**Background**

We build tractor-drawn rotary cutters. The tractor's driveline arrives horizontally above the cutter's deck, and the blade carrier turns on a vertical axis below it. We need a right-angle gearbox that bolts to the deck, joins the two and raises the speed. Tractors give up to 90 hp at 540 rpm. We plan 4,000 gearboxes a year for a mid-priced machine.

**Goals**

- Turn the blades at 700 to 900 rpm, driven in either direction.
- Carry 1,190 N·m at the input without yielding.
- Last 2,000 hours at an average of 60 hp.
- Survive a 20 kN sideways blade strike, 105 mm below the deck face, and a 12 kN push along the input from the telescoping driveline.
- Let the user fill the oil, check its level and change the blade carrier on the machine with hand tools.
- Keep oil in, and dust, wire and grass out. Warm air must not build up more than 0.5 bar.

**Constraints**

- Input: ISO 500 type 3 power take-off, 1-3/4 in with 20 splines, standing 100 to 125 mm out of the box.
- Driveline guard: three M10 screws on a 132 mm circle, at 0°, 90° and 180°.
- Blade carrier: 2 in hub with a 15-tooth tapered spline, 60 mm long. Its lower face lies 108 ± 0.5 mm below the deck face, and it must seat without play.
- Deck: six 3/4 in bolts on a 203.2 mm circle. The opening is 170 mm across, and the seat around it 290 mm.
- Input axis 170 to 215 mm above the deck; nothing higher than 350 mm.
- Dry mass 50 kg at most, so that two people can lift it.

**Design reasoning**

## What 90 horsepower and a hidden stump ask for

90 hp at 540 rpm is 67.1 kW / 56.5 rad/s = 1,190 N·m. The output turns faster, so its torque is lower. Blade strikes therefore govern the output shaft, and torque governs the input and the teeth. The driveline also pushes inward with 12 kN, so the input needs a solid thrust path both ways.

## One bevel pair, as large as its opening allows

A 19-tooth gear driving a 13-tooth pinion gives 540 × 19/13 = 789 rpm. The counts share no factor, so every tooth meets every tooth of its mate.

| Choice | Alternative | Why it loses |
|---|---|---|
| Straight bevel teeth | Spiral teeth | Their thrust changes with the direction of drive and can pull a gear into mesh. Straight teeth always push both gears apart. |
| Module 8.5, 32 mm face | Module 7, face in proportion | Contact stress rises by (8.5/7)^1.5, from about 1,210 to 1,620 MPa. The case endures about 1,500. |
| Bearings on both sides of the gear | Two bearings in front, 60 mm apart | The nearer one would carry 17.6 × 107/60 = 31 kN from the tooth force, against 13 kN. |
| One-piece housing with a large cap | Housing split through the axes | The joint would cut through bearing seats and lie below the oil level. |

The gear's mean pitch radius is 67.5 mm, so the tooth force is 1,190 / 0.0675 = 17.6 kN. With a form factor of about 0.3, tooth bending is 17,600 / (32 × 7.1 × 0.3) = 258 MPa. The gear measures 164 mm outside and enters through a 168 mm register, with 1.9 mm to spare on each side. At module 9 it would be 174 mm and wouldn't enter.

## Letting the input shaft pass the pinion

The input runs on past the pinion to a rear bearing in a blind pocket. Its 50 mm waist leaves 4 mm to the end of the output shaft. The pinion must then overhang its two bearings, which sit in the neck below.

The output cones' back faces point outward, which spreads the bearings' effective centres and steadies the overhung pinion. A castle nut clamps pinion, shims, cones and spacer against a collar. Its 200 N·m gives about 200 / (0.2 × 0.024) = 42 kN; it is then turned on to the next slot and pinned.

Shims from 0.5 to 1.5 mm in 0.05 mm steps set the mesh, the input's end play and the drag of the output bearings. Threaded adjusters would need locks of their own inside the oil room.

## Where the forces leave the box

- **Gear thrust** goes through a shim and the front bearing into the input cap and its eight M10 screws.
- **Driveline push** goes through the shaft's 58 mm collar and the rear bearing to a shoulder in the pocket.
- **Pinion thrust and blows from below** end on two shoulders in the neck. The output cap carries only its seal and clears the lower bearing cup by 1.5 mm.
- **Blade strike** bends the output shaft by 20 kN × 117.5 mm = 2.35 kN·m at the lower bearing. On a 50.8 mm section of 12,900 mm³ that is 182 MPa. The neck, at least 132 mm outside and 112 mm inside, sees 2.35 kN·m / 108,800 mm³ = 22 MPa.

At the input, the smallest section is the 37.25 mm locking groove. Even if all the torque crossed it, shear would be 1,190,000 / 10,150 = 117 MPa.

## A carrier without play, and a dry deck

The grooves of the blade spline get shallower toward the housing, so the nut wedges the hub tight. At 610 N·m it pulls with about 610 / (0.2 × 0.0254) = 120 kN. Six slots take a 6.3 mm split pin, fitted with the carrier.

The output seal sits behind the cap's closed face, whose 54 mm bore leaves 1.6 mm around the shaft. Wire therefore can't reach the lip directly. A vent plug opens at 0.35 bar, and a level plug sits at the height of the input axis. Both seal by copper rings on spot faces, so sealing doesn't depend on how far a taper thread is screwed in.

## What each piece is made of

| Piece | Material | Process at 4,000 a year | What it asks of the shape |
|---|---|---|---|
| Housing | Ductile iron, for shock | Sand cast round one core, machined, painted | Parting through both axes, 1° draft, fillets |
| Caps | Cast iron | Sand cast, turned, drilled, painted | Draft; input cap's spigot and bearing seat in one chucking, its seal bore from the other side |
| Shafts | 42CrMo4 | Turned, splined, induction hardened, ground | Centre holes, run-outs, grinding reliefs, soft threads |
| Gear, pinion | 16MnCr5 | Forged with teeth, turned, broached, flanks milled, carburised, bores ground | Round roots, through splines |
| Blade nut | 42CrMo4 | Forged, turned, threaded, slotted, hardened | Slots of one cutter's width |
| Spacers | S355 | Turned from tube | Parallel faces |
| Shims | Spring steel | Cut from strip | Plain rings |
| Gaskets | Fibre card | Steel-rule die | Flat outline |

The blade spline's tapering floor is ball-milled, which leaves a 1.5 mm root fillet. Bearings, seals, screws, washers, retaining ring, pinion nut, split pin and plugs are bought.

## Closing a one-piece box

1. Press in the rear input cup and both output cups. The upper output cup goes in through the large opening and is drawn home by a bolt through the neck.
2. Press the lower cone on the output shaft, add spacer and shim, and push the shaft in from the deck side.
3. Through the opening add the warmed upper cone, shim, pinion, washer and nut. Check the drag, then pin the nut.
4. Fit the output cap with its seal.
5. Build up the input shaft, lower it past the pinion nut into mesh, and close the input cap.
6. Check backlash and end play, fit the plugs, test for leaks and run on the blade nut.

## Check against the brief

| Target | Verdict |
|---|---|
| 700 to 900 rpm, either direction | Met: 789 rpm |
| 1,190 N·m without yielding | Met by calculation: 117 MPa shear in the input shaft, against about 375 for quenched and tempered 42CrMo4; 258 MPa tooth bending, against about 590 in the core |
| 2,000 h at 60 hp | To be tested. Estimates: 3,900 h for the upper output bearing, about 1,270 MPa on the flanks, with shock and uneven contact allowed for |
| 20 kN strike | Shaft and neck met by calculation: 182 MPa against a yield of about 650, and 22 against 250; the lower bearing's peak of about 55 kN is to be set against its static rating and tested |
| 12 kN push | To be tested; the path is solid to the pocket's shoulder |
| Oil and carrier service | Oil met: two plugs. The carrier is held by one pinned nut; drawing its wedged hub off with hand tools is to be tested |
| Sealing | To be tested |
| Pressure below 0.5 bar | Met: vent opens at 0.35 bar |
| Input 100 to 125 mm out | Met: 113 mm. The ISO 500 type 3 spline is drawn with 20 teeth on 44.45 mm; its fit is to be gauged |
| Guard, carrier and deck bolts | Met: three M10 threads on 132 mm at 0°, 90° and 180°; 15-tooth tapered spline; six 20 mm holes on 203.2 mm. The carrier's height and its seating without play are to be tested; 0.5 mm of height is only 0.026 mm on the floor's radius, so the tolerances of both splines must be worked out first |
| Deck opening 170 mm, seat 290 mm | Met: 152 mm cap, 260 mm flange |
| Axis 170 to 215 mm, top 350 mm | Met: 192 mm and 313 mm, over the vent |
| Mass 50 kg | Estimated 41 to 45 kg; to be weighed |
| Mid-priced | Not costed; castings, gears and shafts need quotes before release |

These weak spots stay open:

- At a full 90 hp without pause, the flanks see about 1,550 MPa on the same basis, against 1,500, and the upper output bearing lasts only some 1,000 hours. A larger gear wouldn't pass the opening. You have yet to say whether 90 hp is ever held; if so, opening, gears and bearing must grow.
- The flanks aren't ground after hardening, and milling them takes about 75 minutes a pair. Distortion must be measured on first pairs.
- There is no drain plug, and the deck bolts bear on a cast surface. Do you want a drain? Uneven castings will need spot faces.
- The input cap's crown may hold a shrinkage void, so a first casting must be sectioned there. Stock is thin at its screw seats: 1 mm, to be raised if they don't clean up.
- The input shaft's ring groove has sharp corners, whose fatigue must be worked out, and both shafts need many set-ups.

design.py (build123d, millimetres) builds the pieces and their assembly, and ends with product, the parts list, where each made piece names the folder of its shop programs. Its other words: bodies: what moves as one, the first standing still; joins: how the copies of a body hold; joints: a tree, each at 0 in the pose drawn; flexible: thin and springy; stops: copies that meet at the end of a range; couples: gears, screws, belts and cables; order: each copy with the way it comes from, and how far; show: about six seconds of the product at work; stands: false if it is held, hung or bolted down; mounted: what a wall, door or bench holds; set: formed after fitting; comes_out: pulls right out; part_of: the larger machine; yearly: how many are made in a year; spec: the ratings, loads, sizes and flows of such a product. Part 1 of 2:

FILE: design.py
"""Right-angle gearbox of a rotary cutter: 540 rpm in, 789 rpm out.

Heights (_Z) run up the input axis and stations (_S) along the output axis, both from where the axes cross.
 In service the output points down and gear oil stands at the level plug."""
from collections import namedtuple
from math import acos, asin, atan, atan2, cos, degrees, hypot, pi, radians, sin, tan

from build123d import *


# Housing: a box with a ring for the input cap, a neck and the deck flange
BOX_W, BOX_L, BOX_TOP_Z, BOX_R, DRAFT = 194, 196, 70, 6, 1
BOX_BACK_Z, BACK_BOSS_Z, BACK_BOSS_D, POCKET_Z = -88, -112, 96, -104
WALL, END_WALL, CEILING_Z, ROOM_R = 8, 10, 53, 12
RING_D, RING_Z, RING_H, RING_FOOT_Z, RING_BLEND = 212, 81, 16, 42, 5
REGISTER_D = 168  # the gears go in through it
NECK_D, NECK_BLEND = 132, 12
SADDLE_W, SADDLE_Z, SADDLE_BLEND = 72, 79, 16
NECK_FOOT_D, NECK_FOOT_S, NECK_SKIRT_D, CHAMBER_D = 144, 172, 168, 112
FLARE_D, FLARE_S = 132, 78  # room behind the pinion's teeth
RIB_T, RIB_TOP_R, RIB_FOOT_R = 11, 84, 120
FLANGE_D, FLANGE_T, DECK_S = 260, 16, 192
DECK_HOLES, DECK_HOLE_D, DECK_PCD = 6, 20, 203.2  # for 3/4 in bolts on the deck's 8 in circle
PAD_W, PAD_H, PAD_T, PAD_AT = 36, 62, 1, (36, -9)

RELIEF_D, RELIEF_PITCH, RELIEF_L, RELIEF_Z, RELIEF_SPOT_D = 20.96, 25.4 / 14, 14, 10, 28  # G1/2
LEVEL_D, LEVEL_PITCH, LEVEL_L, LEVEL_Z, LEVEL_SPOT_D = 9.73, 25.4 / 28, 8, -30, 16  # G1/8
PLUG_BOSS_H, SPOT_DEPTH, PORT_DEPTH = 4, 1.5, 20

# Fits
CONE_TIGHT, CUP_TIGHT, SEAL_SQUEEZE = 0.04, 0.07, 0.2  # interference of the bearings' rings and of the seals
PILOT_TIGHT, SLIDE_PLAY = 0.03, 0.02  # the gear is pressed on; the pinion slides on by hand
SPIGOT_H, SPIGOT_PLAY, SLIP, LEAD_IN = 5.5, 0.1, 0.4, 1
SHIM_T, SHIM_RANGE, SHIM_STEP = 1, 0.5, 0.05  # graded, to set mesh, end play and drag; the middle grade is drawn
GASKET_T, GASKET_GAP = 0.5, 0.42  # free, and squeezed by the screws
UNDERCUT, UNDERCUT_L = 0.3, 3  # grinding relief

# Input cap
CAP_Z = RING_Z + GASKET_GAP
RIM_Z, DOME_Z, DOME_D, CROWN_D = 92, 119, 198, 92
LUG_ANGLES, LUG_R, LUG_W, LUG_THREAD = (0, 90, 180), 66, 34, 10  # for the driveline guard
SCALLOP_D, SCALLOP_R, SEAT_D, SEAT_Z = 33, 98, 20, 91
CAP_BOSS_D, CAP_BOSS_Z, CAP_HOLLOW_Z = 98, CAP_Z - SPIGOT_H, 106
SEAL_STOP_D, SEAL_STOP_T = 56, 3  # the shoulder that the seal is driven against

# Output cap
OUT_CAP_S = DECK_S + GASKET_GAP
OUT_CAP_D, OUT_FACE_S = 152, 207
NOSE_D, NOSE_S, NOSE_BORE = 85, 218, 54
OUT_SPIGOT_BORE = 84  # the spigot centres the seal and stands clear of the bearing

# Cap screws, ISO 4017
CAP_SCREWS, CAP_PCD, CAP_SCREW_D = 8, 188, 10
OUT_SCREWS, OUT_PCD, OUT_SCREW_D = 4, 121, 12
CAP_SCREW_L, CAP_HOLE_D, CAP_TAP_DEPTH = 30, 11, 20.5
OUT_SCREW_L, OUT_HOLE_D, OUT_TAP_DEPTH = 40, 13.5, 26
LUG_DEPTH, DRILL_PAST, DRILL_POINT = 12, 3, tan(radians(31))
PITCH, TAP_DRILL, HEAD = {10: 1.5, 12: 1.75}, {10: 8.5, 12: 10.2}, {10: (16, 6.4), 12: (18, 7.5)}

# Bought rings: bore, outside, width, and for the bearings the widths of cone and cup and the radius of the bore's corner
IN_BEARING = IN_BORE, IN_CUP_D, IN_WIDTH, _, IN_CUP_W, _ = 45.24, 79.97, 19.8, 19.8, 15.1, 3.5  # LM603049/LM603014
LOWER_BEARING = OUT_BORE, LOWER_CUP_D, LOWER_WIDTH, OUT_CONE_W, _, _ = 50.8, 90, 20, 22.2, 15.9, 1.5  # 368/362
UPPER_BEARING = _, UPPER_CUP_D, UPPER_WIDTH, _, UPPER_CUP_W, _ = OUT_BORE, 88.9, 20.6, OUT_CONE_W, 16.5, 1.5  # 368/362A
IN_SEAL = IN_LAND_D, IN_SEAL_D, IN_SEAL_W = 45, 62, 8  # DIN 3760
OUT_SEAL = OUT_LAND_D, OUT_SEAL_D, OUT_SEAL_W = 60, 75, 8  # DIN 3760
SEAL_RIBS = 8
CAP_WASHER, OUT_WASHER = (10.2, 18.1, 2.2), (12.2, 21.1, 2.5)  # DIN 127
RELIEF_RING = _, RELIEF_COLLAR_D, RELIEF_RING_T = 21, 26, 1.5  # DIN 7603 A
LEVEL_RING = _, LEVEL_COLLAR_D, LEVEL_RING_T = 10, 14, 1  # DIN 7603 A
PINION_WASHER = _, _, PINION_WASHER_T = 25, 60, 8  # DIN 6340
CLIP_GROOVE_D, CLIP_GROOVE_W, CLIP_T = 52, 2.15, 2  # DIN 471 55 x 2

# Straight bevel gears
GEAR_TEETH, PINION_TEETH, MODULE, FACE_W, HUB_D = 19, 13, 8.5, 32, 68
PRESSURE_ANGLE, TIP_RELIEF = radians(22.5), 0.03
BACKLASH, CROWNING = 0.3, 0.03  # each gear takes half
SHIFT, FLANK_DEPTH, ROOT_DROP = 0.2, 0.78, 0.25  # in modules; the drop keeps the round root clear of the mate's tips
TRIM = 2.5  # flats at both ends of the tips
GEAR_BLANK = _, _, GEAR_BACK_Z = 47, 72, 82  # dish, web and back face
PINION_BLANK = PINION_FRONT_S, _, PINION_BACK_S = 58, 91, 102
PILOT_L, PILOT_DEPTH = 6, 10  # a ground bore in each hub rides on a land of its shaft
TAKE_UP = 1  # each hub overhangs its spline's end, so that it is clamped
GEAR_MESH, PINION_MESH = (GEAR_TEETH, PINION_TEETH, -SHIFT), (PINION_TEETH, GEAR_TEETH, SHIFT)
CONE_DISTANCE = MODULE * hypot(GEAR_TEETH, PINION_TEETH) / 2
TOE = 1 - FACE_W / CONE_DISTANCE

# Involute splines; thickness is that of the shaft's tooth
Splines = namedtuple("Splines", "teeth module angle root_d tip_d thickness")
PTO = Splines(20, 25.4 / 12, 30, 39, 44.45, 3.15)  # 1-3/4 in power take-off, ISO 500 type 3
GEAR_SPLINE = Splines(34, 1.5, 25, 47.25, 54, 2.3)
PINION_SPLINE = Splines(38, 1.25, 25, 44.4, 50, 1.9)
FLANK_PLAY, ROOT_PLAY, COVE_R = 0.12, 1.25, 15

# Input line
PTO_TIP_Z, PTO_CHAMFER, PTO_SPLINE_L, PTO_RUN_OUT_R, LAND_Z = 232, 7, 91, 28, 127
LOCK_Z, LOCK_D, LOCK_R = PTO_TIP_Z - 38, 37.25, 8.4  # locking groove of ISO 500 type 3
CENTRE_D, CENTRE_PILOT_D, CENTRE_DEPTH = 10, 4, 10
GEAR_FRONT_Z, GEAR_PILOT_D, GEAR_SPLINE_Z = 38, 55, 58
IN_SPACER_D, IN_SPACER_L, SHIM_D = 64, 5, 64
WAIST_D, WAIST_Z, REAR_COLLAR_D, REAR_COLLAR_L = 50, 21, 58, 6  # the waist clears the pinion nut
REAR_SHOULDER_Z, REAR_MOUTH_Z, IN_END_Z, IN_SHOULDER_D = -80, -82, -102, 72
FRONT_CONE_Z, REAR_CONE_Z = GEAR_BACK_Z + SHIM_T, REAR_SHOULDER_Z - SHIM_T
FRONT_CUP_Z, REAR_CUP_Z = FRONT_CONE_Z + IN_WIDTH, REAR_CONE_Z - IN_WIDTH
CLIP_Z, IN_SEAL_Z = GEAR_FRONT_Z - IN_SPACER_L - CLIP_T, DOME_Z - IN_SEAL_W

# Output line, inside the housing: the nut clamps pinion, shims, cones and spacer against the shaft's collar
UPPER_CONE_S, LOWER_CONE_S = PINION_BACK_S + SHIM_T, 189.5
UPPER_CUP_S, LOWER_CUP_S = UPPER_CONE_S + UPPER_WIDTH, LOWER_CONE_S - LOWER_WIDTH
SHOULDER_D, SHOULDER_T, NECK_CORE_D = 81, 8, 73  # in the neck, behind each cup
OUT_SPACER_S, OUT_SPACER_D = UPPER_CONE_S + OUT_CONE_W + SHIM_T, 62
OUT_SPACER_L = LOWER_CONE_S - OUT_CONE_W - OUT_SPACER_S
OUT_SEAL_S, COLLAR_S, COLLAR_ROOM_D = 204, 209, 65
SPLINE_FROM_S, SPLINE_TO_S, OUT_END_S = PINION_FRONT_S + TAKE_UP, 84, 29
PINION_THREAD_D, PINION_PITCH, PINION_RELIEF_D, PINION_RELIEF_L = 24, 1.5, 21.7, 4.5  # M24 x 1.5
PINION_NUT_S = PINION_FRONT_S - PINION_WASHER_T
PINION_NUT_AF, PINION_NUT_H, PINION_CROWN_D, PINION_SLOT_W, PINION_SLOT_DEPTH = 36, 19, 34, 5.5, 8  # DIN 979
PINION_COTTER_D, PINION_COTTER_L = 5, 45  # DIN 94; two crossed holes lock the nut at every 30 degrees
PINION_COTTER_S = PINION_NUT_S - PINION_NUT_H + PINION_SLOT_DEPTH / 2

# Output line, blade end
TAPER_D, TAPER_TEETH, TAPER_FROM_S, TAPER_END_S = 50.8, 15, 235, 297  # the blade carrier's 2 in spline; its root tapers
TAPER_DEPTH, TAPER_GROOVE_W, TAPER_FLANK = 3.2, 7.5, 25
TAPER_FILLET = 1.5
BLADE_THREAD_D, BLADE_PITCH = 25.4, 25.4 / 14  # 1-14 UNS
BLADE_RELIEF_D, BLADE_RELIEF_L, OUT_TIP_S = 22.8, 10, 347
NUT_S, NUT_AF, NUT_H, NUT_FLANGE_D, NUT_FLANGE_T = 315, 40, 34, 59, 6
SLOT_W, SLOT_DEPTH = 7, 7
BLADE_COTTER_D, BLADE_COTTER_S = 6.3, 331  # pins the nut on a hub that stands up to 3.8 past the spline

CAP_HOLES = PolarLocations(CAP_PCD / 2, CAP_SCREWS, 180 / CAP_SCREWS).locations
OUT_HOLES = PolarLocations(OUT_PCD / 2, OUT_SCREWS, 180 / OUT_SCREWS).locations
FLANGE_HOLES = PolarLocations(DECK_PCD / 2, DECK_HOLES, 90).locations
LUG_HOLES = [Rot(Z=angle) * Pos(LUG_R, 0) for angle in LUG_ANGLES]
COTTER_HOLES = [(pin, d, Pos(Z=station) * Rot(Z=angle) * Rot(Y=90) * Pos(Z=d / 2)) for pin, d, station, angle in (
    (PINION_COTTER_D, PINION_THREAD_D, PINION_COTTER_S, 0), (PINION_COTTER_D, PINION_THREAD_D, PINION_COTTER_S, 90),
    (BLADE_COTTER_D, BLADE_THREAD_D, BLADE_COTTER_S, 90))]
RELIEF_PORT = Plane((0, BOX_L / 2 + PLUG_BOSS_H, RELIEF_Z), z_dir=(0, 1, 0))
LEVEL_PORT = Plane((BOX_W / 2 + PLUG_BOSS_H, 0, LEVEL_Z), z_dir=(1, 0, 0))
NECK_SECTION = Plane((0, 0, 0), x_dir=(0, 0, -1), z_dir=(-1, 0, 0))


def section(*corners, plane=Plane.XZ):
    """Half section for a revolve, from corners (radius, height) or (radius, height, fillet)."""
    with BuildSketch(plane) as sketch:
        with BuildLine():
            Polyline([corner[:2] for corner in corners], close=True)
        make_face()
        for r, z, radius in (corner for corner in corners if len(corner) == 3):
            fillet(sketch.vertices().sort_by_distance((r, z, 0))[0], radius)
    return sketch.sketch


def ring(bore, outside, width, edge=0):
    with BuildPart() as part:
        with BuildSketch():
            Circle(outside / 2)
            Circle(bore / 2, mode=Mode.SUBTRACT)
        extrude(amount=width)
        if edge:
            chamfer(part.edges().filter_by(GeomType.CIRCLE), edge)
    return part.part


def hexagon(across_flats, height):
    """A hexagon with its corners chamfered at both ends."""
    r = across_flats / 2
    with BuildPart() as part:
        with BuildSketch():
            RegularPolygon(r, 6, major_radius=False, rotation=30)
        extrude(amount=height)
        revolve(section((0, 0), (0.98 * r, 0), (1.2 * r, r / 8), (1.2 * r, height - r / 8), (0.98 * r, height), (0, height)),
                mode=Mode.INTERSECT)
    return part.part


def tapped_hole(d, depth):
    """A blind thread below z = 0, with the tap drill running on past it."""
    r, floor = TAP_DRILL[d] / 2, -depth - DRILL_PAST
    with BuildPart() as hole:
        revolve(section((0, 0), (d / 2, 0), (d / 2, -depth), (r, -depth), (r, floor), (0, floor - r * DRILL_POINT)))
    return hole.part


def centre_hole():
    """A 60 degree centre below z = 0."""
    r = CENTRE_PILOT_D / 2
    with BuildPart() as hole:
        revolve(section((0, 0), (CENTRE_D / 2, 0), (r, (r - CENTRE_D / 2) / tan(radians(30))),
                        (r, r * DRILL_POINT - CENTRE_DEPTH), (0, -CENTRE_DEPTH)))
    return hole.part


def spline_flank(teeth, module, angle, inner_d, outer_d, thickness):
    """Radius and half the angle of a shaft's tooth, at its foot, its pitch circle and its tip."""
    pitch_d, angle = teeth * module, radians(angle)
    slopes = [(d / 2, acos(pitch_d * cos(angle) / d)) for d in (inner_d, pitch_d, outer_d)]
    return [(r, degrees(thickness / pitch_d + tan(angle) - angle - tan(a) + a)) for r, a in slopes]


def spline_space(flank):
    """The space between a flank and its mirror image."""
    left, right = ([Vector(r, 0).rotate(Axis.Z, side * half) for r, half in flank] for side in (1, -1))
    with BuildSketch() as sketch:
        with BuildLine():
            ThreePointArc(left)
            ThreePointArc(right)
            for end in (0, -1):
                ThreePointArc(left[end], (flank[end][0], 0), right[end])
        make_face()
    return sketch.sketch


def shaft_groove(teeth, module, angle, root_d, tip_d, thickness):
    """The section of one groove of a shaft's spline."""
    flank = spline_flank(teeth, module, angle, root_d, tip_d + SLIP, thickness)
    return spline_space([(r, 180 / teeth - half) for r, half in flank])


def hobbed_grooves(spline, start, end):
    with BuildPart() as grooves:
        with BuildSketch(Plane.XY.offset(start - 1)), PolarLocations(0, spline.teeth, 180 / spline.teeth):
            add(shaft_groove(*spline))
        extrude(amount=end - start + 2)
    return grooves.part


def hub_spline(teeth, module, angle, root_d, tip_d, thickness):
    """The broached bore that fits a shaft's spline."""
    with BuildSketch() as sketch:
        Circle((root_d + ROOT_PLAY) / 2)
        with PolarLocations(0, teeth):
            add(spline_space(spline_flank(teeth, module, angle, root_d, tip_d + SLIP, thickness + FLANK_PLAY)))
    return sketch.sketch


def drafted_box(width, length, bottom, top, radius):
    """A rounded box with draft to both sides of the parting, x = 0."""
    with BuildPart() as box:
        with BuildSketch(Plane.YZ), Locations((0, (bottom + top) / 2)):
            Rectangle(length, top - bottom)
        extrude(amount=width / 2, taper=DRAFT)
        mirror(about=Plane.YZ)
        fillet([edge for edge in box.edges() if abs(edge.center().X) > 1], radius)
    return box.part


def cast_boss(d, height, blend, crown=0):
    """A blended boss below z = 0; its foot lies in the wall."""
    r, foot = d / 2, d / 2 + 4 + 1.5 * blend
    with BuildPart() as boss:
        revolve(section((0, crown), (r, 0, 0.75 * blend), (r + 4, -height, blend), (foot, -height), (foot, -height - 1),
                        (0, -height - 1)))
    return boss.part


def housing_body():
    """The outside of the housing."""
    front, back, ring_r, blend_r = BOX_L / 2 - 3, DECK_S - FLANGE_T, RING_D / 2, NECK_D / 2 + NECK_BLEND + 2
    with BuildPart() as neck:  # but for its draft, the flange's back is flat for the deck bolts
        with BuildSketch(Plane.XZ.offset(DECK_S)):
            Circle(FLANGE_D / 2)
        extrude(amount=-2 * FLANGE_T)
        for side in (1, -1):
            split(bisect_by=Plane((side * FLANGE_D / 2, -back, 0), z_dir=(side * tan(radians(DRAFT)), 1, 0)), keep=Keep.BOTTOM)
        fillet(neck.edges().filter_by(GeomType.ELLIPSE), 2)
        revolve(section((0, front - 1), (blend_r, front - 1), (blend_r, front), (NECK_D / 2, front, NECK_BLEND),
                        (NECK_FOOT_D / 2, NECK_FOOT_S, BOX_R), (NECK_SKIRT_D / 2, back), (0, back), plane=NECK_SECTION), Axis.Y)
    with BuildPart() as rib:  # one on each side of the neck
        with BuildSketch(Plane.YZ.offset(CHAMBER_D / 2)), Locations((-(front + back) / 2, 0)):
            Rectangle(back - front + WALL, RIB_T)
        extrude(amount=(FLANGE_D - CHAMBER_D) / 2, taper=DRAFT)
        split(bisect_by=Plane((RIB_TOP_R, -front, 0), z_dir=(back - front, RIB_FOOT_R - RIB_TOP_R, 0)), keep=Keep.BOTTOM)
        fillet(rib.edges(Select.LAST).group_by(SortBy.LENGTH)[-1], 3)
        mirror(about=Plane.YZ)
    with BuildPart() as saddle:  # blends the ring's front into the neck
        revolve(section((0, front), (ring_r, front), (ring_r, ring_r), (NECK_D / 2, ring_r + 1, SADDLE_BLEND), (NECK_D / 2, back),
                        (0, back), plane=NECK_SECTION), Axis.Y)
        with BuildSketch(), Locations((0, -ring_r)):
            Trapezoid(SADDLE_W + 2 * SADDLE_BLEND, 2 * SADDLE_BLEND, 45, rotation=180)
        extrude(amount=SADDLE_Z, mode=Mode.INTERSECT)
        fillet([edge for edge in saddle.edges() if edge.center().Y < -front - 1 and edge.center().Z > NECK_D / 4], 3)
    with BuildPart() as body:
        add(drafted_box(BOX_W, BOX_L, BOX_BACK_Z, BOX_TOP_Z, BOX_R))
        # ring under the input cap
        revolve(section((0, RING_Z), (ring_r, RING_Z), (ring_r, RING_Z - RING_H, 20), (BOX_W / 2 - RING_BLEND, RING_FOOT_Z),
                        (0, RING_FOOT_Z), plane=Plane.YZ))
        fillet(body.edges(Select.NEW), RING_BLEND)
        with Locations(Location((0, 0, BACK_BOSS_Z), (180, 0, 90))):  # round the rear bearing
            add(cast_boss(BACK_BOSS_D, BOX_BACK_Z - BACK_BOSS_Z + 1.5, WALL, crown=2))
        add(neck.part)
        add(rib.part)
        fillet(body.edges(Select.NEW), 2.5)
        add(saddle.part)
        fillet(body.edges(Select.NEW).filter_by_position(Axis.Z, 0, SADDLE_Z - 1), 3)
        # pad for the rating label
        with BuildSketch(Plane.YZ.offset(-BOX_W / 2)), Locations(PAD_AT):
            RectangleRounded(PAD_W, PAD_H, 1.5)
        extrude(amount=-PAD_T)
        for port, d in ((RELIEF_PORT, RELIEF_D), (LEVEL_PORT, LEVEL_D)):  # plug bosses
            with Locations(port):
                add(cast_boss(d + 2 * WALL, PLUG_BOSS_H + 0.5, 3))
    return body.part


def housing_room():  # the cored oil room in box, rear pocket and neck
    start, end, r, flare = UPPER_CUP_S + SHOULDER_T, LOWER_CUP_S - SHOULDER_T, NECK_CORE_D / 2, FLARE_D / 2
    reach = (flare - r) * PINION_TEETH / GEAR_TEETH
    with BuildPart() as room:
        add(drafted_box(BOX_W - 2 * WALL, BOX_L - 2 * END_WALL, BOX_BACK_Z + WALL, CEILING_Z, ROOM_R))
        revolve(section((0, 0), (IN_SHOULDER_D / 2, 0), (IN_SHOULDER_D / 2, POCKET_Z, 2.5), (0, POCKET_Z)))
        revolve(section((0, 0), (flare, 0), (flare, FLARE_S, 5), (r, FLARE_S + reach), (r, start),
                        (CHAMBER_D / 2, start + 2, BOX_R), (CHAMBER_D / 2, end - 9, BOX_R), (r, end + 2), (0, end + 2),
                        plane=NECK_SECTION), Axis.Y)
    return room.part


def neck_bore():  # corners from the deck inward: the lower cup's seat, and the upper's, which opens into the box
    lower, upper, r = (LOWER_CUP_D - CUP_TIGHT) / 2, (UPPER_CUP_D - CUP_TIGHT) / 2, SHOULDER_D / 2
    mouth = UPPER_CUP_S - UPPER_CUP_W - LEAD_IN
    return ([(lower + LEAD_IN, DECK_S), (lower, DECK_S - LEAD_IN), (lower, LOWER_CUP_S), (r, LOWER_CUP_S), (r, UPPER_CUP_S)],
            [(upper, UPPER_CUP_S), (upper, mouth), (upper + SLIP, mouth - 2 * LEAD_IN), (upper + SLIP, BOX_L / 2 - END_WALL)])

def make_housing():
    lower, upper = neck_bore()
    seat = (IN_CUP_D - CUP_TIGHT) / 2
    with BuildPart() as housing:
        add(housing_body())
        add(housing_room(), mode=Mode.SUBTRACT)
        with Locations((0, 0, RING_Z)):  # register of the input cap
            CounterSinkHole(REGISTER_D / 2, REGISTER_D / 2 + LEAD_IN, RING_Z, 90)
        revolve(section((0, REAR_CUP_Z), (seat, REAR_CUP_Z), (seat, REAR_MOUTH_Z), (seat + 4, REAR_MOUTH_Z + 4),
                        (0, REAR_MOUTH_Z + 4)), mode=Mode.SUBTRACT)  # seat of the rear bearing with its lead-in
        revolve(section((0, DECK_S), *lower, *upper, (0, upper[-1][1]), plane=NECK_SECTION), Axis.Y, mode=Mode.SUBTRACT)
        with Locations((0, 0, RING_Z)), Locations(CAP_HOLES):
            add(tapped_hole(CAP_SCREW_D, CAP_TAP_DEPTH), mode=Mode.SUBTRACT)
        with Locations(Plane.XZ.offset(DECK_S)):
            with Locations(OUT_HOLES):
                add(tapped_hole(OUT_SCREW_D, OUT_TAP_DEPTH), mode=Mode.SUBTRACT)
            with Locations(FLANGE_HOLES):
                Hole(DECK_HOLE_D / 2, 2 * FLANGE_T)
        for port, d, spot_d in ((RELIEF_PORT, RELIEF_D, RELIEF_SPOT_D), (LEVEL_PORT, LEVEL_D, LEVEL_SPOT_D)):
            with Locations(port):
                CounterBoreHole(d / 2, spot_d / 2, SPOT_DEPTH, PORT_DEPTH)
    return housing.part


def input_cap_body(crown_z=DOME_Z):
    """The dome with its rim, guard lugs and screw recesses."""
    apex_z = RIM_Z + (DOME_Z - RIM_Z) * DOME_D / (DOME_D - CROWN_D)
    with BuildPart() as scallop:
        revolve(section((0, RIM_Z), (SCALLOP_D / 2, RIM_Z, 2), (SCALLOP_D / 2 + 3, DOME_Z), (0, DOME_Z)))
    with BuildPart() as body:
        revolve(section((0, apex_z), (DOME_D / 2, RIM_Z), (RING_D / 2 - 0.3, RIM_Z, 1), (RING_D / 2, CAP_Z), (0, CAP_Z),
                        plane=Plane.XZ.rotated((0, 0, -90))))
        with BuildSketch(Plane.XY.offset(RIM_Z)), Locations(LUG_HOLES):
            SlotCenterPoint((-LUG_R / 4, 0), (0, 0), LUG_W)
        extrude(amount=apex_z - CAP_Z, taper=3)
        fillet(body.edges(Select.NEW), 5)
        split(bisect_by=Plane.XY.offset(crown_z), keep=Keep.BOTTOM)
        with PolarLocations(SCALLOP_R, CAP_SCREWS, 180 / CAP_SCREWS):
            add(scallop.part, mode=Mode.SUBTRACT)
    return body.part


def input_cap_hollow():  # the cored hollow between spigot and bearing boss
    r, low = REGISTER_D / 2 - WALL, CAP_BOSS_Z - WALL
    with BuildPart() as hollow:
        revolve(section((r, low), (r - 2, RIM_Z + 1, 5), (CAP_BOSS_D / 2 + 1.5, CAP_HOLLOW_Z, 5), (CAP_BOSS_D / 2, low)))
    return hollow.part


def input_cap_outline():  # corners of the spigot, and of the bearing seat up to the seal's shoulder
    spigot_r, seat_r, stop_r = (REGISTER_D - SPIGOT_PLAY) / 2, (IN_CUP_D - CUP_TIGHT) / 2, SEAL_STOP_D / 2
    spigot = [(spigot_r - LEAD_IN, CAP_BOSS_Z), (spigot_r, CAP_BOSS_Z + LEAD_IN), (spigot_r, CAP_Z)]
    bore = [(seat_r + LEAD_IN, CAP_BOSS_Z), (seat_r, FRONT_CUP_Z - IN_CUP_W - LEAD_IN), (seat_r, FRONT_CUP_Z),
            (IN_SHOULDER_D / 2, FRONT_CUP_Z), (IN_SHOULDER_D / 2, FRONT_CUP_Z + 3), (stop_r, IN_SEAL_Z - SEAL_STOP_T),
            (stop_r, IN_SEAL_Z)]
    return spigot, bore


def make_input_cap():
    spigot, bore = input_cap_outline()
    seal_r = IN_SEAL_D / 2
    with BuildPart() as cap:
        add(input_cap_body())
        revolve(section((0, CAP_BOSS_Z), *spigot, (0, CAP_Z)))
        add(input_cap_hollow(), mode=Mode.SUBTRACT)
        revolve(section((0, CAP_BOSS_Z), *bore, (seal_r, IN_SEAL_Z), (seal_r, DOME_Z - 0.5), (seal_r + 0.5, DOME_Z), (0, DOME_Z)),
                mode=Mode.SUBTRACT)
        with Locations((0, 0, RIM_Z)), Locations(CAP_HOLES):
            CounterBoreHole(CAP_HOLE_D / 2, SEAT_D / 2, RIM_Z - SEAT_Z, RIM_Z - CAP_Z)
        with Locations((0, 0, DOME_Z)), Locations(LUG_HOLES):
            add(tapped_hole(LUG_THREAD, LUG_DEPTH), mode=Mode.SUBTRACT)
    return cap.part


def output_cap_outline():
    """Corners of the spigot, of the outer face and of the bore."""
    spigot_r, foot, r = (LOWER_CUP_D - CUP_TIGHT - SPIGOT_PLAY) / 2, OUT_CAP_S - SPIGOT_H, OUT_CAP_D / 2
    spigot = [(spigot_r - 0.3, foot), (spigot_r, foot + 0.3), (spigot_r, OUT_CAP_S), (r, OUT_CAP_S)]
    face = [(NOSE_D / 2 - 3, NOSE_S), (NOSE_D / 2, NOSE_S, 1.5), (NOSE_D / 2, OUT_FACE_S, 3), (r, OUT_FACE_S, 1), (r, OUT_CAP_S)]
    bore = [(OUT_SPIGOT_BORE / 2, foot), (OUT_SPIGOT_BORE / 2, OUT_CAP_S - 1), (OUT_SEAL_D / 2, OUT_SEAL_S - OUT_SEAL_W),
            (OUT_SEAL_D / 2, OUT_SEAL_S), (COLLAR_ROOM_D / 2, OUT_SEAL_S), (COLLAR_ROOM_D / 2, COLLAR_S + 2),
            (NOSE_BORE / 2, COLLAR_S + 2), (NOSE_BORE / 2, NOSE_S)]
    return spigot, face, bore


def make_output_cap():
    spigot, face, bore = output_cap_outline()
    with BuildPart() as cap:
        revolve(section(*bore, *face[:-1], *reversed(spigot)))
        with Locations((0, 0, OUT_FACE_S)), Locations(OUT_HOLES):
            Hole(OUT_HOLE_D / 2)
    return cap.part


def back_cone(teeth, mate):
    """The plane that touches a gear's back cone at the pitch point; its x points to the tooth's tip."""
    return Plane((MODULE * teeth / 2, 0, MODULE * mate / 2), x_dir=(mate, 0, -teeth), z_dir=(teeth, 0, mate))


def tooth_gap(teeth, mate, shift, relief=0):
    """The gap between two teeth at the heel: spherical involutes, each set back by the relief, and a round root."""
    plane, pitch = back_cone(teeth, mate), atan2(teeth, mate)
    base = asin(sin(pitch) * cos(PRESSURE_ANGLE))
    foot, tip = (pitch + atan((height + shift) * MODULE / CONE_DISTANCE) for height in (-FLANK_DEPTH, 1.1))
    width = MODULE * (pi / 2 - 2 * shift * tan(PRESSURE_ANGLE)) + BACKLASH / 2 + 2 * relief

    def involute(cone):
        return acos(cos(cone) / cos(base)) / sin(base) - acos(tan(base) / tan(cone))

    flank = []
    for rise in ((k / 6) ** 2 for k in range(7)):
        cone = foot + (tip - foot) * rise
        half = (width + 2 * TIP_RELIEF * rise ** 5) / (MODULE * teeth) + involute(cone) - involute(pitch)
        ray = Vector(sin(cone) * cos(half), sin(cone) * sin(half), cos(cone))
        flank.append(plane.to_local_coords(ray * CONE_DISTANCE / ray.dot(plane.z_dir)))
    with BuildSketch(plane) as gap:
        with BuildLine():
            side = Spline(flank)
            Line(side @ 1, (2 * MODULE, 0))
            root = Line(side @ 0, side @ 0 - side % 0 * ROOT_DROP * MODULE) @ 1
            mirror(about=Plane.XZ)
            TangentArc(root, (root.X, -root.Y), tangent=-(side % 0))
        make_face()
    return gap.sketch


def gear_blank(teeth, mate, shift, dish, web, back):
    """Corners of a blank: dish, the flat at the toe, the flat at the heel, web and hub."""
    heel = back_cone(teeth, mate).from_local_coords(((1 + shift) * MODULE, 0))
    toe, slope = heel * TOE, mate / teeth
    low, r = toe.Z + TRIM, heel.X - TRIM
    return [(toe.X - (dish - toe.Z) * slope, dish), (toe.X - TRIM * slope, low), (low * heel.X / heel.Z, low),
            (r, r * heel.Z / heel.X), (r, heel.Z + TRIM / slope), (heel.X - (web - heel.Z) * slope, web),
            (HUB_D / 2, web, 1), (HUB_D / 2, back)]


def pilot_bore(d, face, way):
    """Corners of a hub's pilot, from its face inward to the chamfered ends of its spline."""
    return [(d / 2 + 0.5, face), (d / 2, face + way * 0.5), (d / 2, face + way * PILOT_DEPTH),
            (d / 2 - 4, face + way * (PILOT_DEPTH + 4))]


def bevel_gear(mesh, corners, spline):
    """The apex of the pitch cone is the origin."""
    ends = CROWNING / 2
    gap = loft([scale(tooth_gap(*mesh, relief / factor), factor, about=(0, 0, 0))
                for factor, relief in ((TOE - 0.02, ends), ((TOE + 1) / 2, 0), (1.02, ends))])
    with BuildPart() as gear:
        revolve(section((0, corners[0][1]), *corners, (0, corners[-1][1])))
        with PolarLocations(0, mesh[0], -90):
            add(gap, mode=Mode.SUBTRACT)
        extrude(hub_spline(*spline), amount=CONE_DISTANCE, mode=Mode.SUBTRACT)
    return gear.part


def gear_dish():  # corners of the forged dish round the gear's nose
    r, floor = gear_blank(*GEAR_MESH, *GEAR_BLANK)[0]
    return [(HUB_D / 2, GEAR_FRONT_Z), (HUB_D / 2 + 2, floor, 4), (r, floor, 4)]


def make_bevel_gear():
    pilot = pilot_bore(GEAR_PILOT_D, GEAR_FRONT_Z, 1)
    return bevel_gear(GEAR_MESH, [*reversed(pilot), *gear_dish(), *gear_blank(*GEAR_MESH, *GEAR_BLANK)[1:]], GEAR_SPLINE)


def make_pinion():
    pilot = pilot_bore(OUT_BORE, PINION_BACK_S, -1)
    return bevel_gear(PINION_MESH, [*gear_blank(*PINION_MESH, *PINION_BLANK), *pilot], PINION_SPLINE)


def undercut(r, shoulder, way):
    """Corners of the grinding relief where a seat meets its shoulder."""
    return [(r - UNDERCUT, shoulder + way * (UNDERCUT_L - 1)), (r - UNDERCUT, shoulder, 0.5)]


def cove(spline, end, land_r, land):
    """Corners of the hollow that the hob runs out in, from a spline's end up to the pilot's land."""
    r = (spline.root_d - SLIP) / 2
    return [(r, end), (r, (end + land) / 2, COVE_R), (land_r, land)]


def input_shaft_outline(stock=0):
    """Corners of the rear and of the front end, each from its end face inward; stock lies on the ground faces."""
    seat, land, pilot = (d / 2 + stock for d in (IN_BORE + CONE_TIGHT, IN_LAND_D, GEAR_PILOT_D + PILOT_TIGHT))
    spline, pto, collar, waist = (d / 2 for d in (GEAR_SPLINE.tip_d, PTO.tip_d, REAR_COLLAR_D, WAIST_D))
    collar_end, spline_end = REAR_SHOULDER_Z + REAR_COLLAR_L, GEAR_BACK_Z - TAKE_UP
    rear = [(seat - stock - LEAD_IN, IN_END_Z), (seat, IN_END_Z + LEAD_IN + stock), (seat, REAR_SHOULDER_Z - UNDERCUT_L),
            *undercut(seat - stock, REAR_SHOULDER_Z, -1), (collar, REAR_SHOULDER_Z), (collar, collar_end), (waist, collar_end + 8),
            (waist, WAIST_Z), (pilot, WAIST_Z + 4), *reversed(cove(GEAR_SPLINE, GEAR_SPLINE_Z, pilot, GEAR_FRONT_Z + PILOT_L)),
            (spline, GEAR_SPLINE_Z + LEAD_IN)]
    front = [(pto - PTO_CHAMFER * tan(radians(30)), PTO_TIP_Z), (pto, PTO_TIP_Z - PTO_CHAMFER), (pto, LAND_Z + 1),
             (land, LAND_Z), (land, FRONT_CUP_Z + 2), (seat, FRONT_CUP_Z + 1), (seat, spline_end + UNDERCUT_L),
             *undercut(seat - stock, spline_end, 1), (spline, spline_end)]
    return rear, front


def pto_groove():
    with BuildSketch() as groove:
        add(shaft_groove(*PTO))
        fillet(groove.vertices().group_by(Axis.X)[0], 0.7)
    return groove.sketch


def make_input_shaft():
    rear, front = input_shaft_outline()
    with BuildPart() as groove:
        with BuildLine(Plane.XZ):
            root = Line((PTO.root_d / 2, PTO_TIP_Z), (PTO.root_d / 2, PTO_TIP_Z - PTO_SPLINE_L))
            JernArc(root @ 1, root % 1, PTO_RUN_OUT_R, 28)  # the hob's run-out
        sweep(Pos(Z=PTO_TIP_Z) * pto_groove())
    with BuildPart() as shaft:
        revolve(section((0, IN_END_Z), *rear, *reversed(front), (0, PTO_TIP_Z)))
        with Locations((0, 0, LOCK_Z)):
            Torus(LOCK_D / 2 + LOCK_R, LOCK_R, mode=Mode.SUBTRACT)
        with Locations((0, 0, CLIP_Z)):
            add(ring(CLIP_GROOVE_D, IN_SPACER_D, CLIP_GROOVE_W), mode=Mode.SUBTRACT)
        with Locations((0, 0, PTO_TIP_Z), Location((0, 0, IN_END_Z), (180, 0, 0))):
            add(centre_hole(), mode=Mode.SUBTRACT)
        add(hobbed_grooves(GEAR_SPLINE, GEAR_SPLINE_Z, GEAR_BACK_Z - TAKE_UP), mode=Mode.SUBTRACT)
        with PolarLocations(0, PTO.teeth):
            add(groove.part, mode=Mode.SUBTRACT)
    return shaft.part


def output_shaft_outline(stock=0):
    """Corners of the inner and of the outer end, each from its end face inward; stock lies on the ground faces."""
    thread, relief, spline = PINION_THREAD_D / 2, PINION_RELIEF_D / 2, PINION_SPLINE.tip_d / 2
    slide, seat, land = (d / 2 + stock for d in (OUT_BORE - SLIDE_PLAY, OUT_BORE + CONE_TIGHT, OUT_LAND_D))
    taper, neck, tip = TAPER_D / 2, BLADE_RELIEF_D / 2, BLADE_THREAD_D / 2
    thread_end, step, neck_end = SPLINE_FROM_S - PINION_RELIEF_L, LOWER_CONE_S - OUT_CONE_W, TAPER_END_S + BLADE_RELIEF_L
    inner = [(thread - 1.5, OUT_END_S), (thread, OUT_END_S + 1.5), (thread, thread_end), (relief, thread_end + 1.5),
             (relief, SPLINE_FROM_S, 0.8), (spline - LEAD_IN, SPLINE_FROM_S), (spline, SPLINE_FROM_S + 0.5),
             (spline, SPLINE_TO_S - 3), *cove(PINION_SPLINE, SPLINE_TO_S, slide, PINION_BACK_S - PILOT_L),
             (slide, UPPER_CONE_S), (seat, UPPER_CONE_S + LEAD_IN), (seat, OUT_SPACER_S), (slide, OUT_SPACER_S + LEAD_IN),
             (slide, step - LEAD_IN), (seat, step), (seat, LOWER_CONE_S - UNDERCUT_L),
             *undercut(seat - stock, LOWER_CONE_S, -1), (land, LOWER_CONE_S)]
    outer = [(tip - 1.5, OUT_TIP_S), (tip, OUT_TIP_S - 1.5), (tip, neck_end), (neck, neck_end - 3), (neck, TAPER_END_S, 2),
             (taper - 0.8, TAPER_END_S), (taper, TAPER_END_S - 0.8), (taper, COLLAR_S, 2), (land - stock - 1.5, COLLAR_S),
             (land, COLLAR_S - 3 - 2 * stock)]
    return inner, outer


def taper_groove():
    """One groove of the blade spline: straight flanks, and a floor on the cone that the hub wedges on."""
    r, length = TAPER_D / 2, TAPER_END_S - TAPER_FROM_S
    with BuildPart() as groove:
        with BuildSketch(Plane.XY.offset(TAPER_END_S)), Locations((r, 0)):
            Trapezoid(TAPER_GROOVE_W + 8 * tan(radians(TAPER_FLANK)), 8, 90 - TAPER_FLANK, rotation=90)
        extrude(amount=-length - 1)
        revolve(section((0, TAPER_END_S), (r - TAPER_DEPTH, TAPER_END_S), (r + TAPER_DEPTH, TAPER_FROM_S - length),
                        (0, TAPER_FROM_S - length), plane=Plane.YZ), mode=Mode.SUBTRACT)
        fillet(groove.faces().filter_by(GeomType.CONE).edges().sort_by(SortBy.LENGTH)[-2:], TAPER_FILLET)
    return groove.part


def make_output_shaft():
    inner, outer = output_shaft_outline()
    with BuildPart() as shaft:
        revolve(section((0, OUT_END_S), *inner, *reversed(outer), (0, OUT_TIP_S)))
        with Locations((0, 0, OUT_TIP_S), Location((0, 0, OUT_END_S), (180, 0, 0))):
            add(centre_hole(), mode=Mode.SUBTRACT)
        for d, _, place in COTTER_HOLES:
            with Locations(place):
                Hole(d / 2)
        add(hobbed_grooves(PINION_SPLINE, SPLINE_FROM_S, SPLINE_TO_S), mode=Mode.SUBTRACT)
        with PolarLocations(0, TAPER_TEETH, 90):
            add(taper_groove(), mode=Mode.SUBTRACT)
    return shaft.part


def make_blade_nut():
    with BuildPart() as nut:
        add(hexagon(NUT_AF, NUT_H))
        add(ring(BLADE_THREAD_D, NUT_FLANGE_D, NUT_FLANGE_T, 0.5))
        with Locations(Rot(X=180)):
            CounterSinkHole(BLADE_THREAD_D / 2, BLADE_THREAD_D / 2 + LEAD_IN, NUT_H, 90)
        with Locations((0, 0, NUT_H)), PolarLocations(0, 3):
            Box(NUT_FLANGE_D, SLOT_W, 2 * SLOT_DEPTH, mode=Mode.SUBTRACT)
    return nut.part


def make_input_spacer():
    return ring(GEAR_PILOT_D + SLIP, IN_SPACER_D, IN_SPACER_L)


def make_output_spacer():
    return ring(OUT_BORE + SLIP, OUT_SPACER_D, OUT_SPACER_L)


def make_input_shim():
    return ring(IN_BORE + SLIP, SHIM_D, SHIM_T)


def make_pinion_shim():  # one sets the mesh and one the drag of the bearings
    return ring(OUT_BORE + SLIP, SHIM_D, SHIM_T)


def gasket(bore, outside, holes, hole_d):
    with BuildPart() as part:
        add(ring(bore + SLIP, outside - SLIP, GASKET_T))
        with Locations(holes):
            Hole(hole_d / 2)
    return part.part


def make_input_gasket():
    return gasket(REGISTER_D, RING_D, CAP_HOLES, CAP_HOLE_D)


def make_output_gasket():
    return gasket(LOWER_CUP_D, OUT_CAP_D, OUT_HOLES, OUT_HOLE_D)


def make_bearing_cone(bore, outside, width, cone_w, cup_w, corner):  # inner ring and rollers, on the back face
    r, front = outside / 2 - 0.02, width - cup_w
    with BuildPart() as cone:
        revolve(section((bore / 2, 0, corner), (bore / 2 + 9, 0), (bore / 2 + 9, 2), (r - 5, front), (r - 2.5, front + 0.05),
                        (r - 6, width), (bore / 2 + 4, width - 2), (bore / 2 + 4, cone_w), (bore / 2, cone_w)))
    return cone.part

def make_bearing_cup(bore, outside, width, cone_w, cup_w, corner):
    r, front = outside / 2, width - cup_w
    with BuildPart() as cup:
        revolve(section((r - 2.5, front), (r, front), (r, width, 1.3), (r - 6, width)))
    return cup.part


def make_seal(bore, outside, width):
    """A lip seal; its open side, at z = 0, faces the oil."""
    lip, r = (bore - SEAL_SQUEEZE) / 2, (outside + SEAL_SQUEEZE) / 2
    with BuildPart() as seal:
        revolve(section((r - 0.5, 0), (r, 1), (r, width - 0.5), (r - 0.5, width), (r - 2, width), (r - 2.3, width - 0.5),
                        (lip + 2.8, width - 0.5), (lip + 2.5, width), (lip + 1, width), (lip + 0.2, width - 1),
                        (lip + 1.2, width - 3), (lip, 2.5), (lip, 1.5), (lip + 1, 0.5), (lip + 3, 0.5), (lip + 3, width - 2.5),
                        (r - 2, width - 2.5), (r - 2, 0)))
        with Locations((0, 0, width - 0.6)), PolarLocations((lip + r) / 2 + 0.25, SEAL_RIBS, 12):
            Box(r - lip - 4.5, 1, 1)
    return seal.part


def make_screw(d, length):
    with BuildPart() as screw:
        add(hexagon(*HEAD[d]), rotation=(0, 0, 30))
        Cylinder(d / 2, length, align=(Align.CENTER, Align.CENTER, Align.MAX))
        chamfer(screw.edges().sort_by(Axis.Z)[0], 0.6)
    return screw.part


def make_lock_washer(bore, outside, thickness):
    with BuildPart() as washer:
        add(ring(bore, outside, thickness))
        with Locations((-outside / 2, 0)):
            Box(outside, 0.6, 4 * thickness, rotation=(25, 0, 0), mode=Mode.SUBTRACT)
    return washer.part


def make_retaining_ring():
    r = CLIP_GROOVE_D / 2
    with BuildPart() as clip:
        with BuildSketch():
            with Locations((-1.1, 0)):
                Circle(r + 4)
            with Locations((r + 3, 5), (r + 3, -5)):
                Circle(3.5)
                Circle(1.25, mode=Mode.SUBTRACT)
            Circle(r, mode=Mode.SUBTRACT)
            with Locations((r, 0)):
                Rectangle(r, 3.5, mode=Mode.SUBTRACT)
        extrude(amount=CLIP_T)
    return clip.part


def make_pinion_washer():
    return ring(*PINION_WASHER)


def make_pinion_nut():
    with BuildPart() as nut:
        add(hexagon(PINION_NUT_AF, PINION_NUT_H - PINION_SLOT_DEPTH))
        add(ring(PINION_THREAD_D, PINION_CROWN_D, PINION_NUT_H))
        Hole(PINION_THREAD_D / 2)
        with Locations((0, 0, PINION_NUT_H)), PolarLocations(0, 3):
            Box(2 * PINION_NUT_AF, PINION_SLOT_W, 2 * PINION_SLOT_DEPTH, mode=Mode.SUBTRACT)
    return nut.part


def make_cotter_pin():  # a split pin with its legs spread
    r, half = PINION_COTTER_D / 2 - 0.15, PINION_CROWN_D / 2
    spread = (PINION_COTTER_L - PINION_CROWN_D) * sin(radians(45))
    with BuildPart() as pin:
        with BuildLine(Plane.XZ):
            FilletPolyline((0, half + r), (0, -half - 1), (spread, -half - spread), radius=2 * r)
        with BuildSketch(Plane.XY.offset(half + r)):
            Circle(r)
            split(bisect_by=Plane.YZ.offset(0.05))
        sweep()
        mirror(about=Plane.YZ)
        with Locations(Location((0, r, half + 2 * r), (90, 0, 0))):
            add(ring(2 * r - 1, 4 * r, 2 * r, 0.6))
    return pin.part


def make_plug(d, length, collar_d, across_flats, head, valve=0):  # a collared plug, with or without a relief valve
    with BuildPart() as plug:
        add(hexagon(across_flats, head))
        Cylinder(collar_d / 2, head / 3, align=(Align.CENTER, Align.CENTER, Align.MIN))
        Cylinder(d / 2, length, align=(Align.CENTER, Align.CENTER, Align.MAX))
        if valve:
            Cylinder(d / 3, head + valve, align=(Align.CENTER, Align.CENTER, Align.MIN))
    return plug.part


CROSSING = (0, 0, FLANGE_D / 2)
INPUT, OUTPUT = Location(CROSSING), Location(CROSSING, (90, 0, 0))

if __name__ == "__main__":
    in_cone, in_cup = make_bearing_cone(*IN_BEARING), make_bearing_cup(*IN_BEARING)
    cap_screw, out_screw = make_screw(CAP_SCREW_D, CAP_SCREW_L), make_screw(OUT_SCREW_D, OUT_SCREW_L)
    cap_washer, out_washer, in_shim = make_lock_washer(*CAP_WASHER), make_lock_washer(*OUT_WASHER), make_input_shim()
    in_bearings = [INPUT * Pos(Z=FRONT_CONE_Z), INPUT * Pos(Z=REAR_CONE_Z) * Rot(X=180)]
    upper, lower = OUTPUT * Pos(Z=UPPER_CONE_S), OUTPUT * Pos(Z=LOWER_CONE_S) * Rot(X=180)
    squeeze, pinion_shim = (GASKET_T - GASKET_GAP) / 2, make_pinion_shim()
    relief, level = (INPUT * port.location * Pos(Z=-SPOT_DEPTH) for port in (RELIEF_PORT, LEVEL_PORT))
    cap_seats = [INPUT * Pos(Z=SEAT_Z) * hole for hole in CAP_HOLES]
    out_seats = [OUTPUT * Pos(Z=OUT_FACE_S) * hole for hole in OUT_HOLES]
    assembly = Compound(children=[
        INPUT * make_housing(),  # Housing-1
        INPUT * make_input_cap(),  # Input cap-1
        OUTPUT * make_output_cap(),  # Output cap-1
        INPUT * Pos(Z=RING_Z - squeeze) * make_input_gasket(),  # Input gasket-1
        OUTPUT * Pos(Z=DECK_S - squeeze) * make_output_gasket(),  # Output gasket-1
        INPUT * make_input_shaft(),  # Input shaft-1
        INPUT * make_bevel_gear(),  # Bevel gear-1
        INPUT * Pos(Z=CLIP_Z + CLIP_T) * make_input_spacer(),  # Input spacer-1
        INPUT * Pos(Z=CLIP_Z) * make_retaining_ring(),  # Retaining ring-1
        *[INPUT * Pos(Z=z) * in_shim for z in (GEAR_BACK_Z, REAR_CONE_Z)],  # Input shim
        *[place * in_cone for place in in_bearings],  # Input bearing cone
        *[place * in_cup for place in in_bearings],  # Input bearing cup
        INPUT * Pos(Z=IN_SEAL_Z) * make_seal(*IN_SEAL),  # Input seal-1
        OUTPUT * make_output_shaft(),  # Output shaft-1
        OUTPUT * make_pinion(),  # Pinion-1
        *[OUTPUT * Pos(Z=station) * pinion_shim for station in (PINION_BACK_S, OUT_SPACER_S - SHIM_T)],  # Pinion shim
        OUTPUT * Pos(Z=PINION_NUT_S) * make_pinion_washer(),  # Pinion washer-1
        OUTPUT * Pos(Z=PINION_NUT_S) * Rot(180, 0, 90) * make_pinion_nut(),  # Pinion nut-1
        OUTPUT * Pos(Z=PINION_COTTER_S) * Rot(X=-90) * make_cotter_pin(),  # Cotter pin-1
        upper * make_bearing_cone(*UPPER_BEARING),  # Upper bearing cone-1
        upper * make_bearing_cup(*UPPER_BEARING),  # Upper bearing cup-1
        lower * make_bearing_cone(*LOWER_BEARING),  # Lower bearing cone-1
        lower * make_bearing_cup(*LOWER_BEARING),  # Lower bearing cup-1
        OUTPUT * Pos(Z=OUT_SPACER_S) * make_output_spacer(),  # Output spacer-1
        OUTPUT * Pos(Z=OUT_SEAL_S - OUT_SEAL_W) * make_seal(*OUT_SEAL),  # Output seal-1
        OUTPUT * Pos(Z=NUT_S) * make_blade_nut(),  # Blade nut-1
        *[seat * cap_washer for seat in cap_seats],  # Input lock washer
        *[seat * Pos(Z=CAP_WASHER[2]) * cap_screw for seat in cap_seats],  # Input cap screw
        *[seat * out_washer for seat in out_seats],  # Output lock washer
        *[seat * Pos(Z=OUT_WASHER[2]) * out_screw for seat in out_seats],  # Output cap screw
        relief * ring(*RELIEF_RING),  # Relief plug washer-1
        relief * Pos(Z=RELIEF_RING_T) * make_plug(RELIEF_D, RELIEF_L, RELIEF_COLLAR_D, 19, head=12, valve=7),  # Relief plug-1
        level * ring(*LEVEL_RING),  # Level plug washer-1
        level * Pos(Z=LEVEL_RING_T) * make_plug(LEVEL_D, LEVEL_L, LEVEL_COLLAR_D, 10, head=9),  # Level plug-1
    ])


def copies(name, count):
    return [f"{name}-{k + 1}" for k in range(count)]


def thread(male, d, pitch, start, end):
    return {"male": male, "d": d, "pitch": pitch, "from": [0, 0, start], "to": [0, 0, end]}


UP, DOWN, OUTWARD, INWARD = (0, 0, 1), (0, 0, -1), (0, -1, 0), (0, 1, 0)
PAINT = "#22272d paint"
NUT_OFF, NUT_HOME = (360 * (NUT_S - station) / BLADE_PITCH for station in (OUT_TIP_S + 1, TAPER_END_S))
IN_SET, UPPER_SET, LOWER_SET = ({"bought": f"tapered roller bearing {name}", "material": "bearing steel 100Cr6", "finish": "steel"}
                                for name in ("LM603049/LM603014", "368/362A", "368/362"))

product = {
    "name": "Rotary cutter right-angle gearbox",
    "yearly": 4000,
    "part_of": "rotary cutter",
    "stands": False,
    "mounted": ["Housing-1"],
    "pieces": {
        "Housing": {"folder": "housing", "material": "ductile iron", "finish": PAINT},
        "Input cap": {"folder": "input_cap", "material": "cast iron", "finish": PAINT},
        "Output cap": {"folder": "output_cap", "material": "cast iron", "finish": PAINT},
        "Input shaft": {"folder": "input_shaft", "material": "alloy steel 42CrMo4", "finish": "steel"},
        "Output shaft": {"folder": "output_shaft", "material": "alloy steel 42CrMo4", "finish": "steel", "threads": [
            thread(True, BLADE_THREAD_D, BLADE_PITCH, TAPER_END_S + BLADE_RELIEF_L, OUT_TIP_S),
            thread(True, PINION_THREAD_D, PINION_PITCH, OUT_END_S, SPLINE_FROM_S - PINION_RELIEF_L)]},
        "Bevel gear": {"folder": "bevel_gear", "material": "case-hardening steel 16MnCr5", "finish": "steel"},
        "Pinion": {"folder": "pinion", "material": "case-hardening steel 16MnCr5", "finish": "steel"},
        "Blade nut": {"folder": "blade_nut", "material": "alloy steel 42CrMo4", "finish": "steel",
                      "threads": [thread(False, BLADE_THREAD_D, BLADE_PITCH, 0, NUT_H)]},
        "Input spacer": {"folder": "input_spacer", "material": "structural steel S355", "finish": "steel"},
        "Output spacer": {"folder": "output_spacer", "material": "structural steel S355", "finish": "steel"},
        "Input shim": {"folder": "input_shim", "material": "spring steel", "finish": "steel"},
        "Pinion shim": {"folder": "pinion_shim", "material": "spring steel", "finish": "steel"},
        "Input gasket": {"folder": "input_gasket", "material": "card", "finish": "dark grey card"},  # gasket fibre
        "Output gasket": {"folder": "output_gasket", "material": "card", "finish": "dark grey card"},  # gasket fibre
        # rollers and cage are one with their cone and turn with it
        "Input bearing cone": IN_SET, "Input bearing cup": IN_SET,
        "Upper bearing cone": UPPER_SET, "Upper bearing cup": UPPER_SET,
        "Lower bearing cone": LOWER_SET, "Lower bearing cup": LOWER_SET,
        # each seal has a steel case and a garter spring
        "Input seal": {"bought": "radial shaft seal 45x62x8 NBR", "material": "rubber NBR", "finish": "black rubber"},
        "Output seal": {"bought": "radial shaft seal 60x75x8 NBR", "material": "rubber NBR", "finish": "black rubber"},
        # screws (class 8.8) and lock washers are bought bare and take their paint from a top coat on the closed box
        "Input cap screw": {"bought": f"ISO4017 M{CAP_SCREW_D}x{CAP_SCREW_L}", "material": "bolt steel 23MnB4", "finish": PAINT},
        "Output cap screw": {"bought": f"ISO4017 M{OUT_SCREW_D}x{OUT_SCREW_L}", "material": "bolt steel 23MnB4", "finish": PAINT},
        "Input lock washer": {"bought": "lock washer DIN 127 B10", "material": "spring steel", "finish": PAINT},
        "Output lock washer": {"bought": "lock washer DIN 127 B12", "material": "spring steel", "finish": PAINT},
        "Retaining ring": {"bought": "circlip DIN 471 55x2", "material": "spring steel", "finish": "blackened steel",
                           "flexible": True},
        "Pinion washer": {"bought": "heavy washer DIN 6340 25x60x8, 350 HV", "material": "steel C45", "finish": "steel"},
        "Pinion nut": {"bought": "castle nut DIN 979 M24x1.5, class 05", "material": "steel C45", "finish": "steel",
                       "threads": [thread(False, PINION_THREAD_D, PINION_PITCH, 0, PINION_NUT_H)]},
        "Cotter pin": {"bought": "split cotter pin DIN 94 5x45", "material": "mild steel S235", "finish": "zinc steel",
                       "set": True},
        "Relief plug": {"bought": "pressure relief vent plug G1/2, 0.35 bar", "material": "mild steel S235",
                        "finish": "zinc steel", "threads": [thread(True, RELIEF_D, RELIEF_PITCH, 0, -RELIEF_L)]},
        "Level plug": {"bought": "hexagon collar plug DIN 910 G1/8", "material": "mild steel S235", "finish": "zinc steel",
                       "threads": [thread(True, LEVEL_D, LEVEL_PITCH, 0, -LEVEL_L)]},
        "Relief plug washer": {"bought": "sealing washer DIN 7603 A 21x26x1.5", "material": "copper", "finish": "copper"},
        "Level plug washer": {"bought": "sealing washer DIN 7603 A 10x14x1", "material": "copper", "finish": "copper"},
    },
    "bodies": {
        "case": ["Housing-1"],
        "input": ["Input shaft-1", "Bevel gear-1", "Input spacer-1", "Retaining ring-1", *copies("Input shim", 2),
                  *copies("Input bearing cone", 2)],
        "output": ["Output shaft-1", "Pinion-1", *copies("Pinion shim", 2), "Output spacer-1", "Pinion washer-1", "Pinion nut-1",
                   "Cotter pin-1", "Upper bearing cone-1", "Lower bearing cone-1"],
        "blade nut": ["Blade nut-1"],
    },
    "joins": [
        *[[copy, "Input shaft-1", "press"] for copy in (*copies("Input bearing cone", 2), "Bevel gear-1")],
        *[[cone, "Output shaft-1", "press"] for cone in ("Upper bearing cone-1", "Lower bearing cone-1")],
        *[[cup, "Housing-1", "press"] for cup in ("Input bearing cup-2", "Upper bearing cup-1", "Lower bearing cup-1")],
        ["Input bearing cup-1", "Input cap-1", "press"],
        ["Retaining ring-1", "Input shaft-1", "snap"],
        ["Input seal-1", "Input cap-1", "press"],
        ["Output seal-1", "Output cap-1", "press"],
    ],
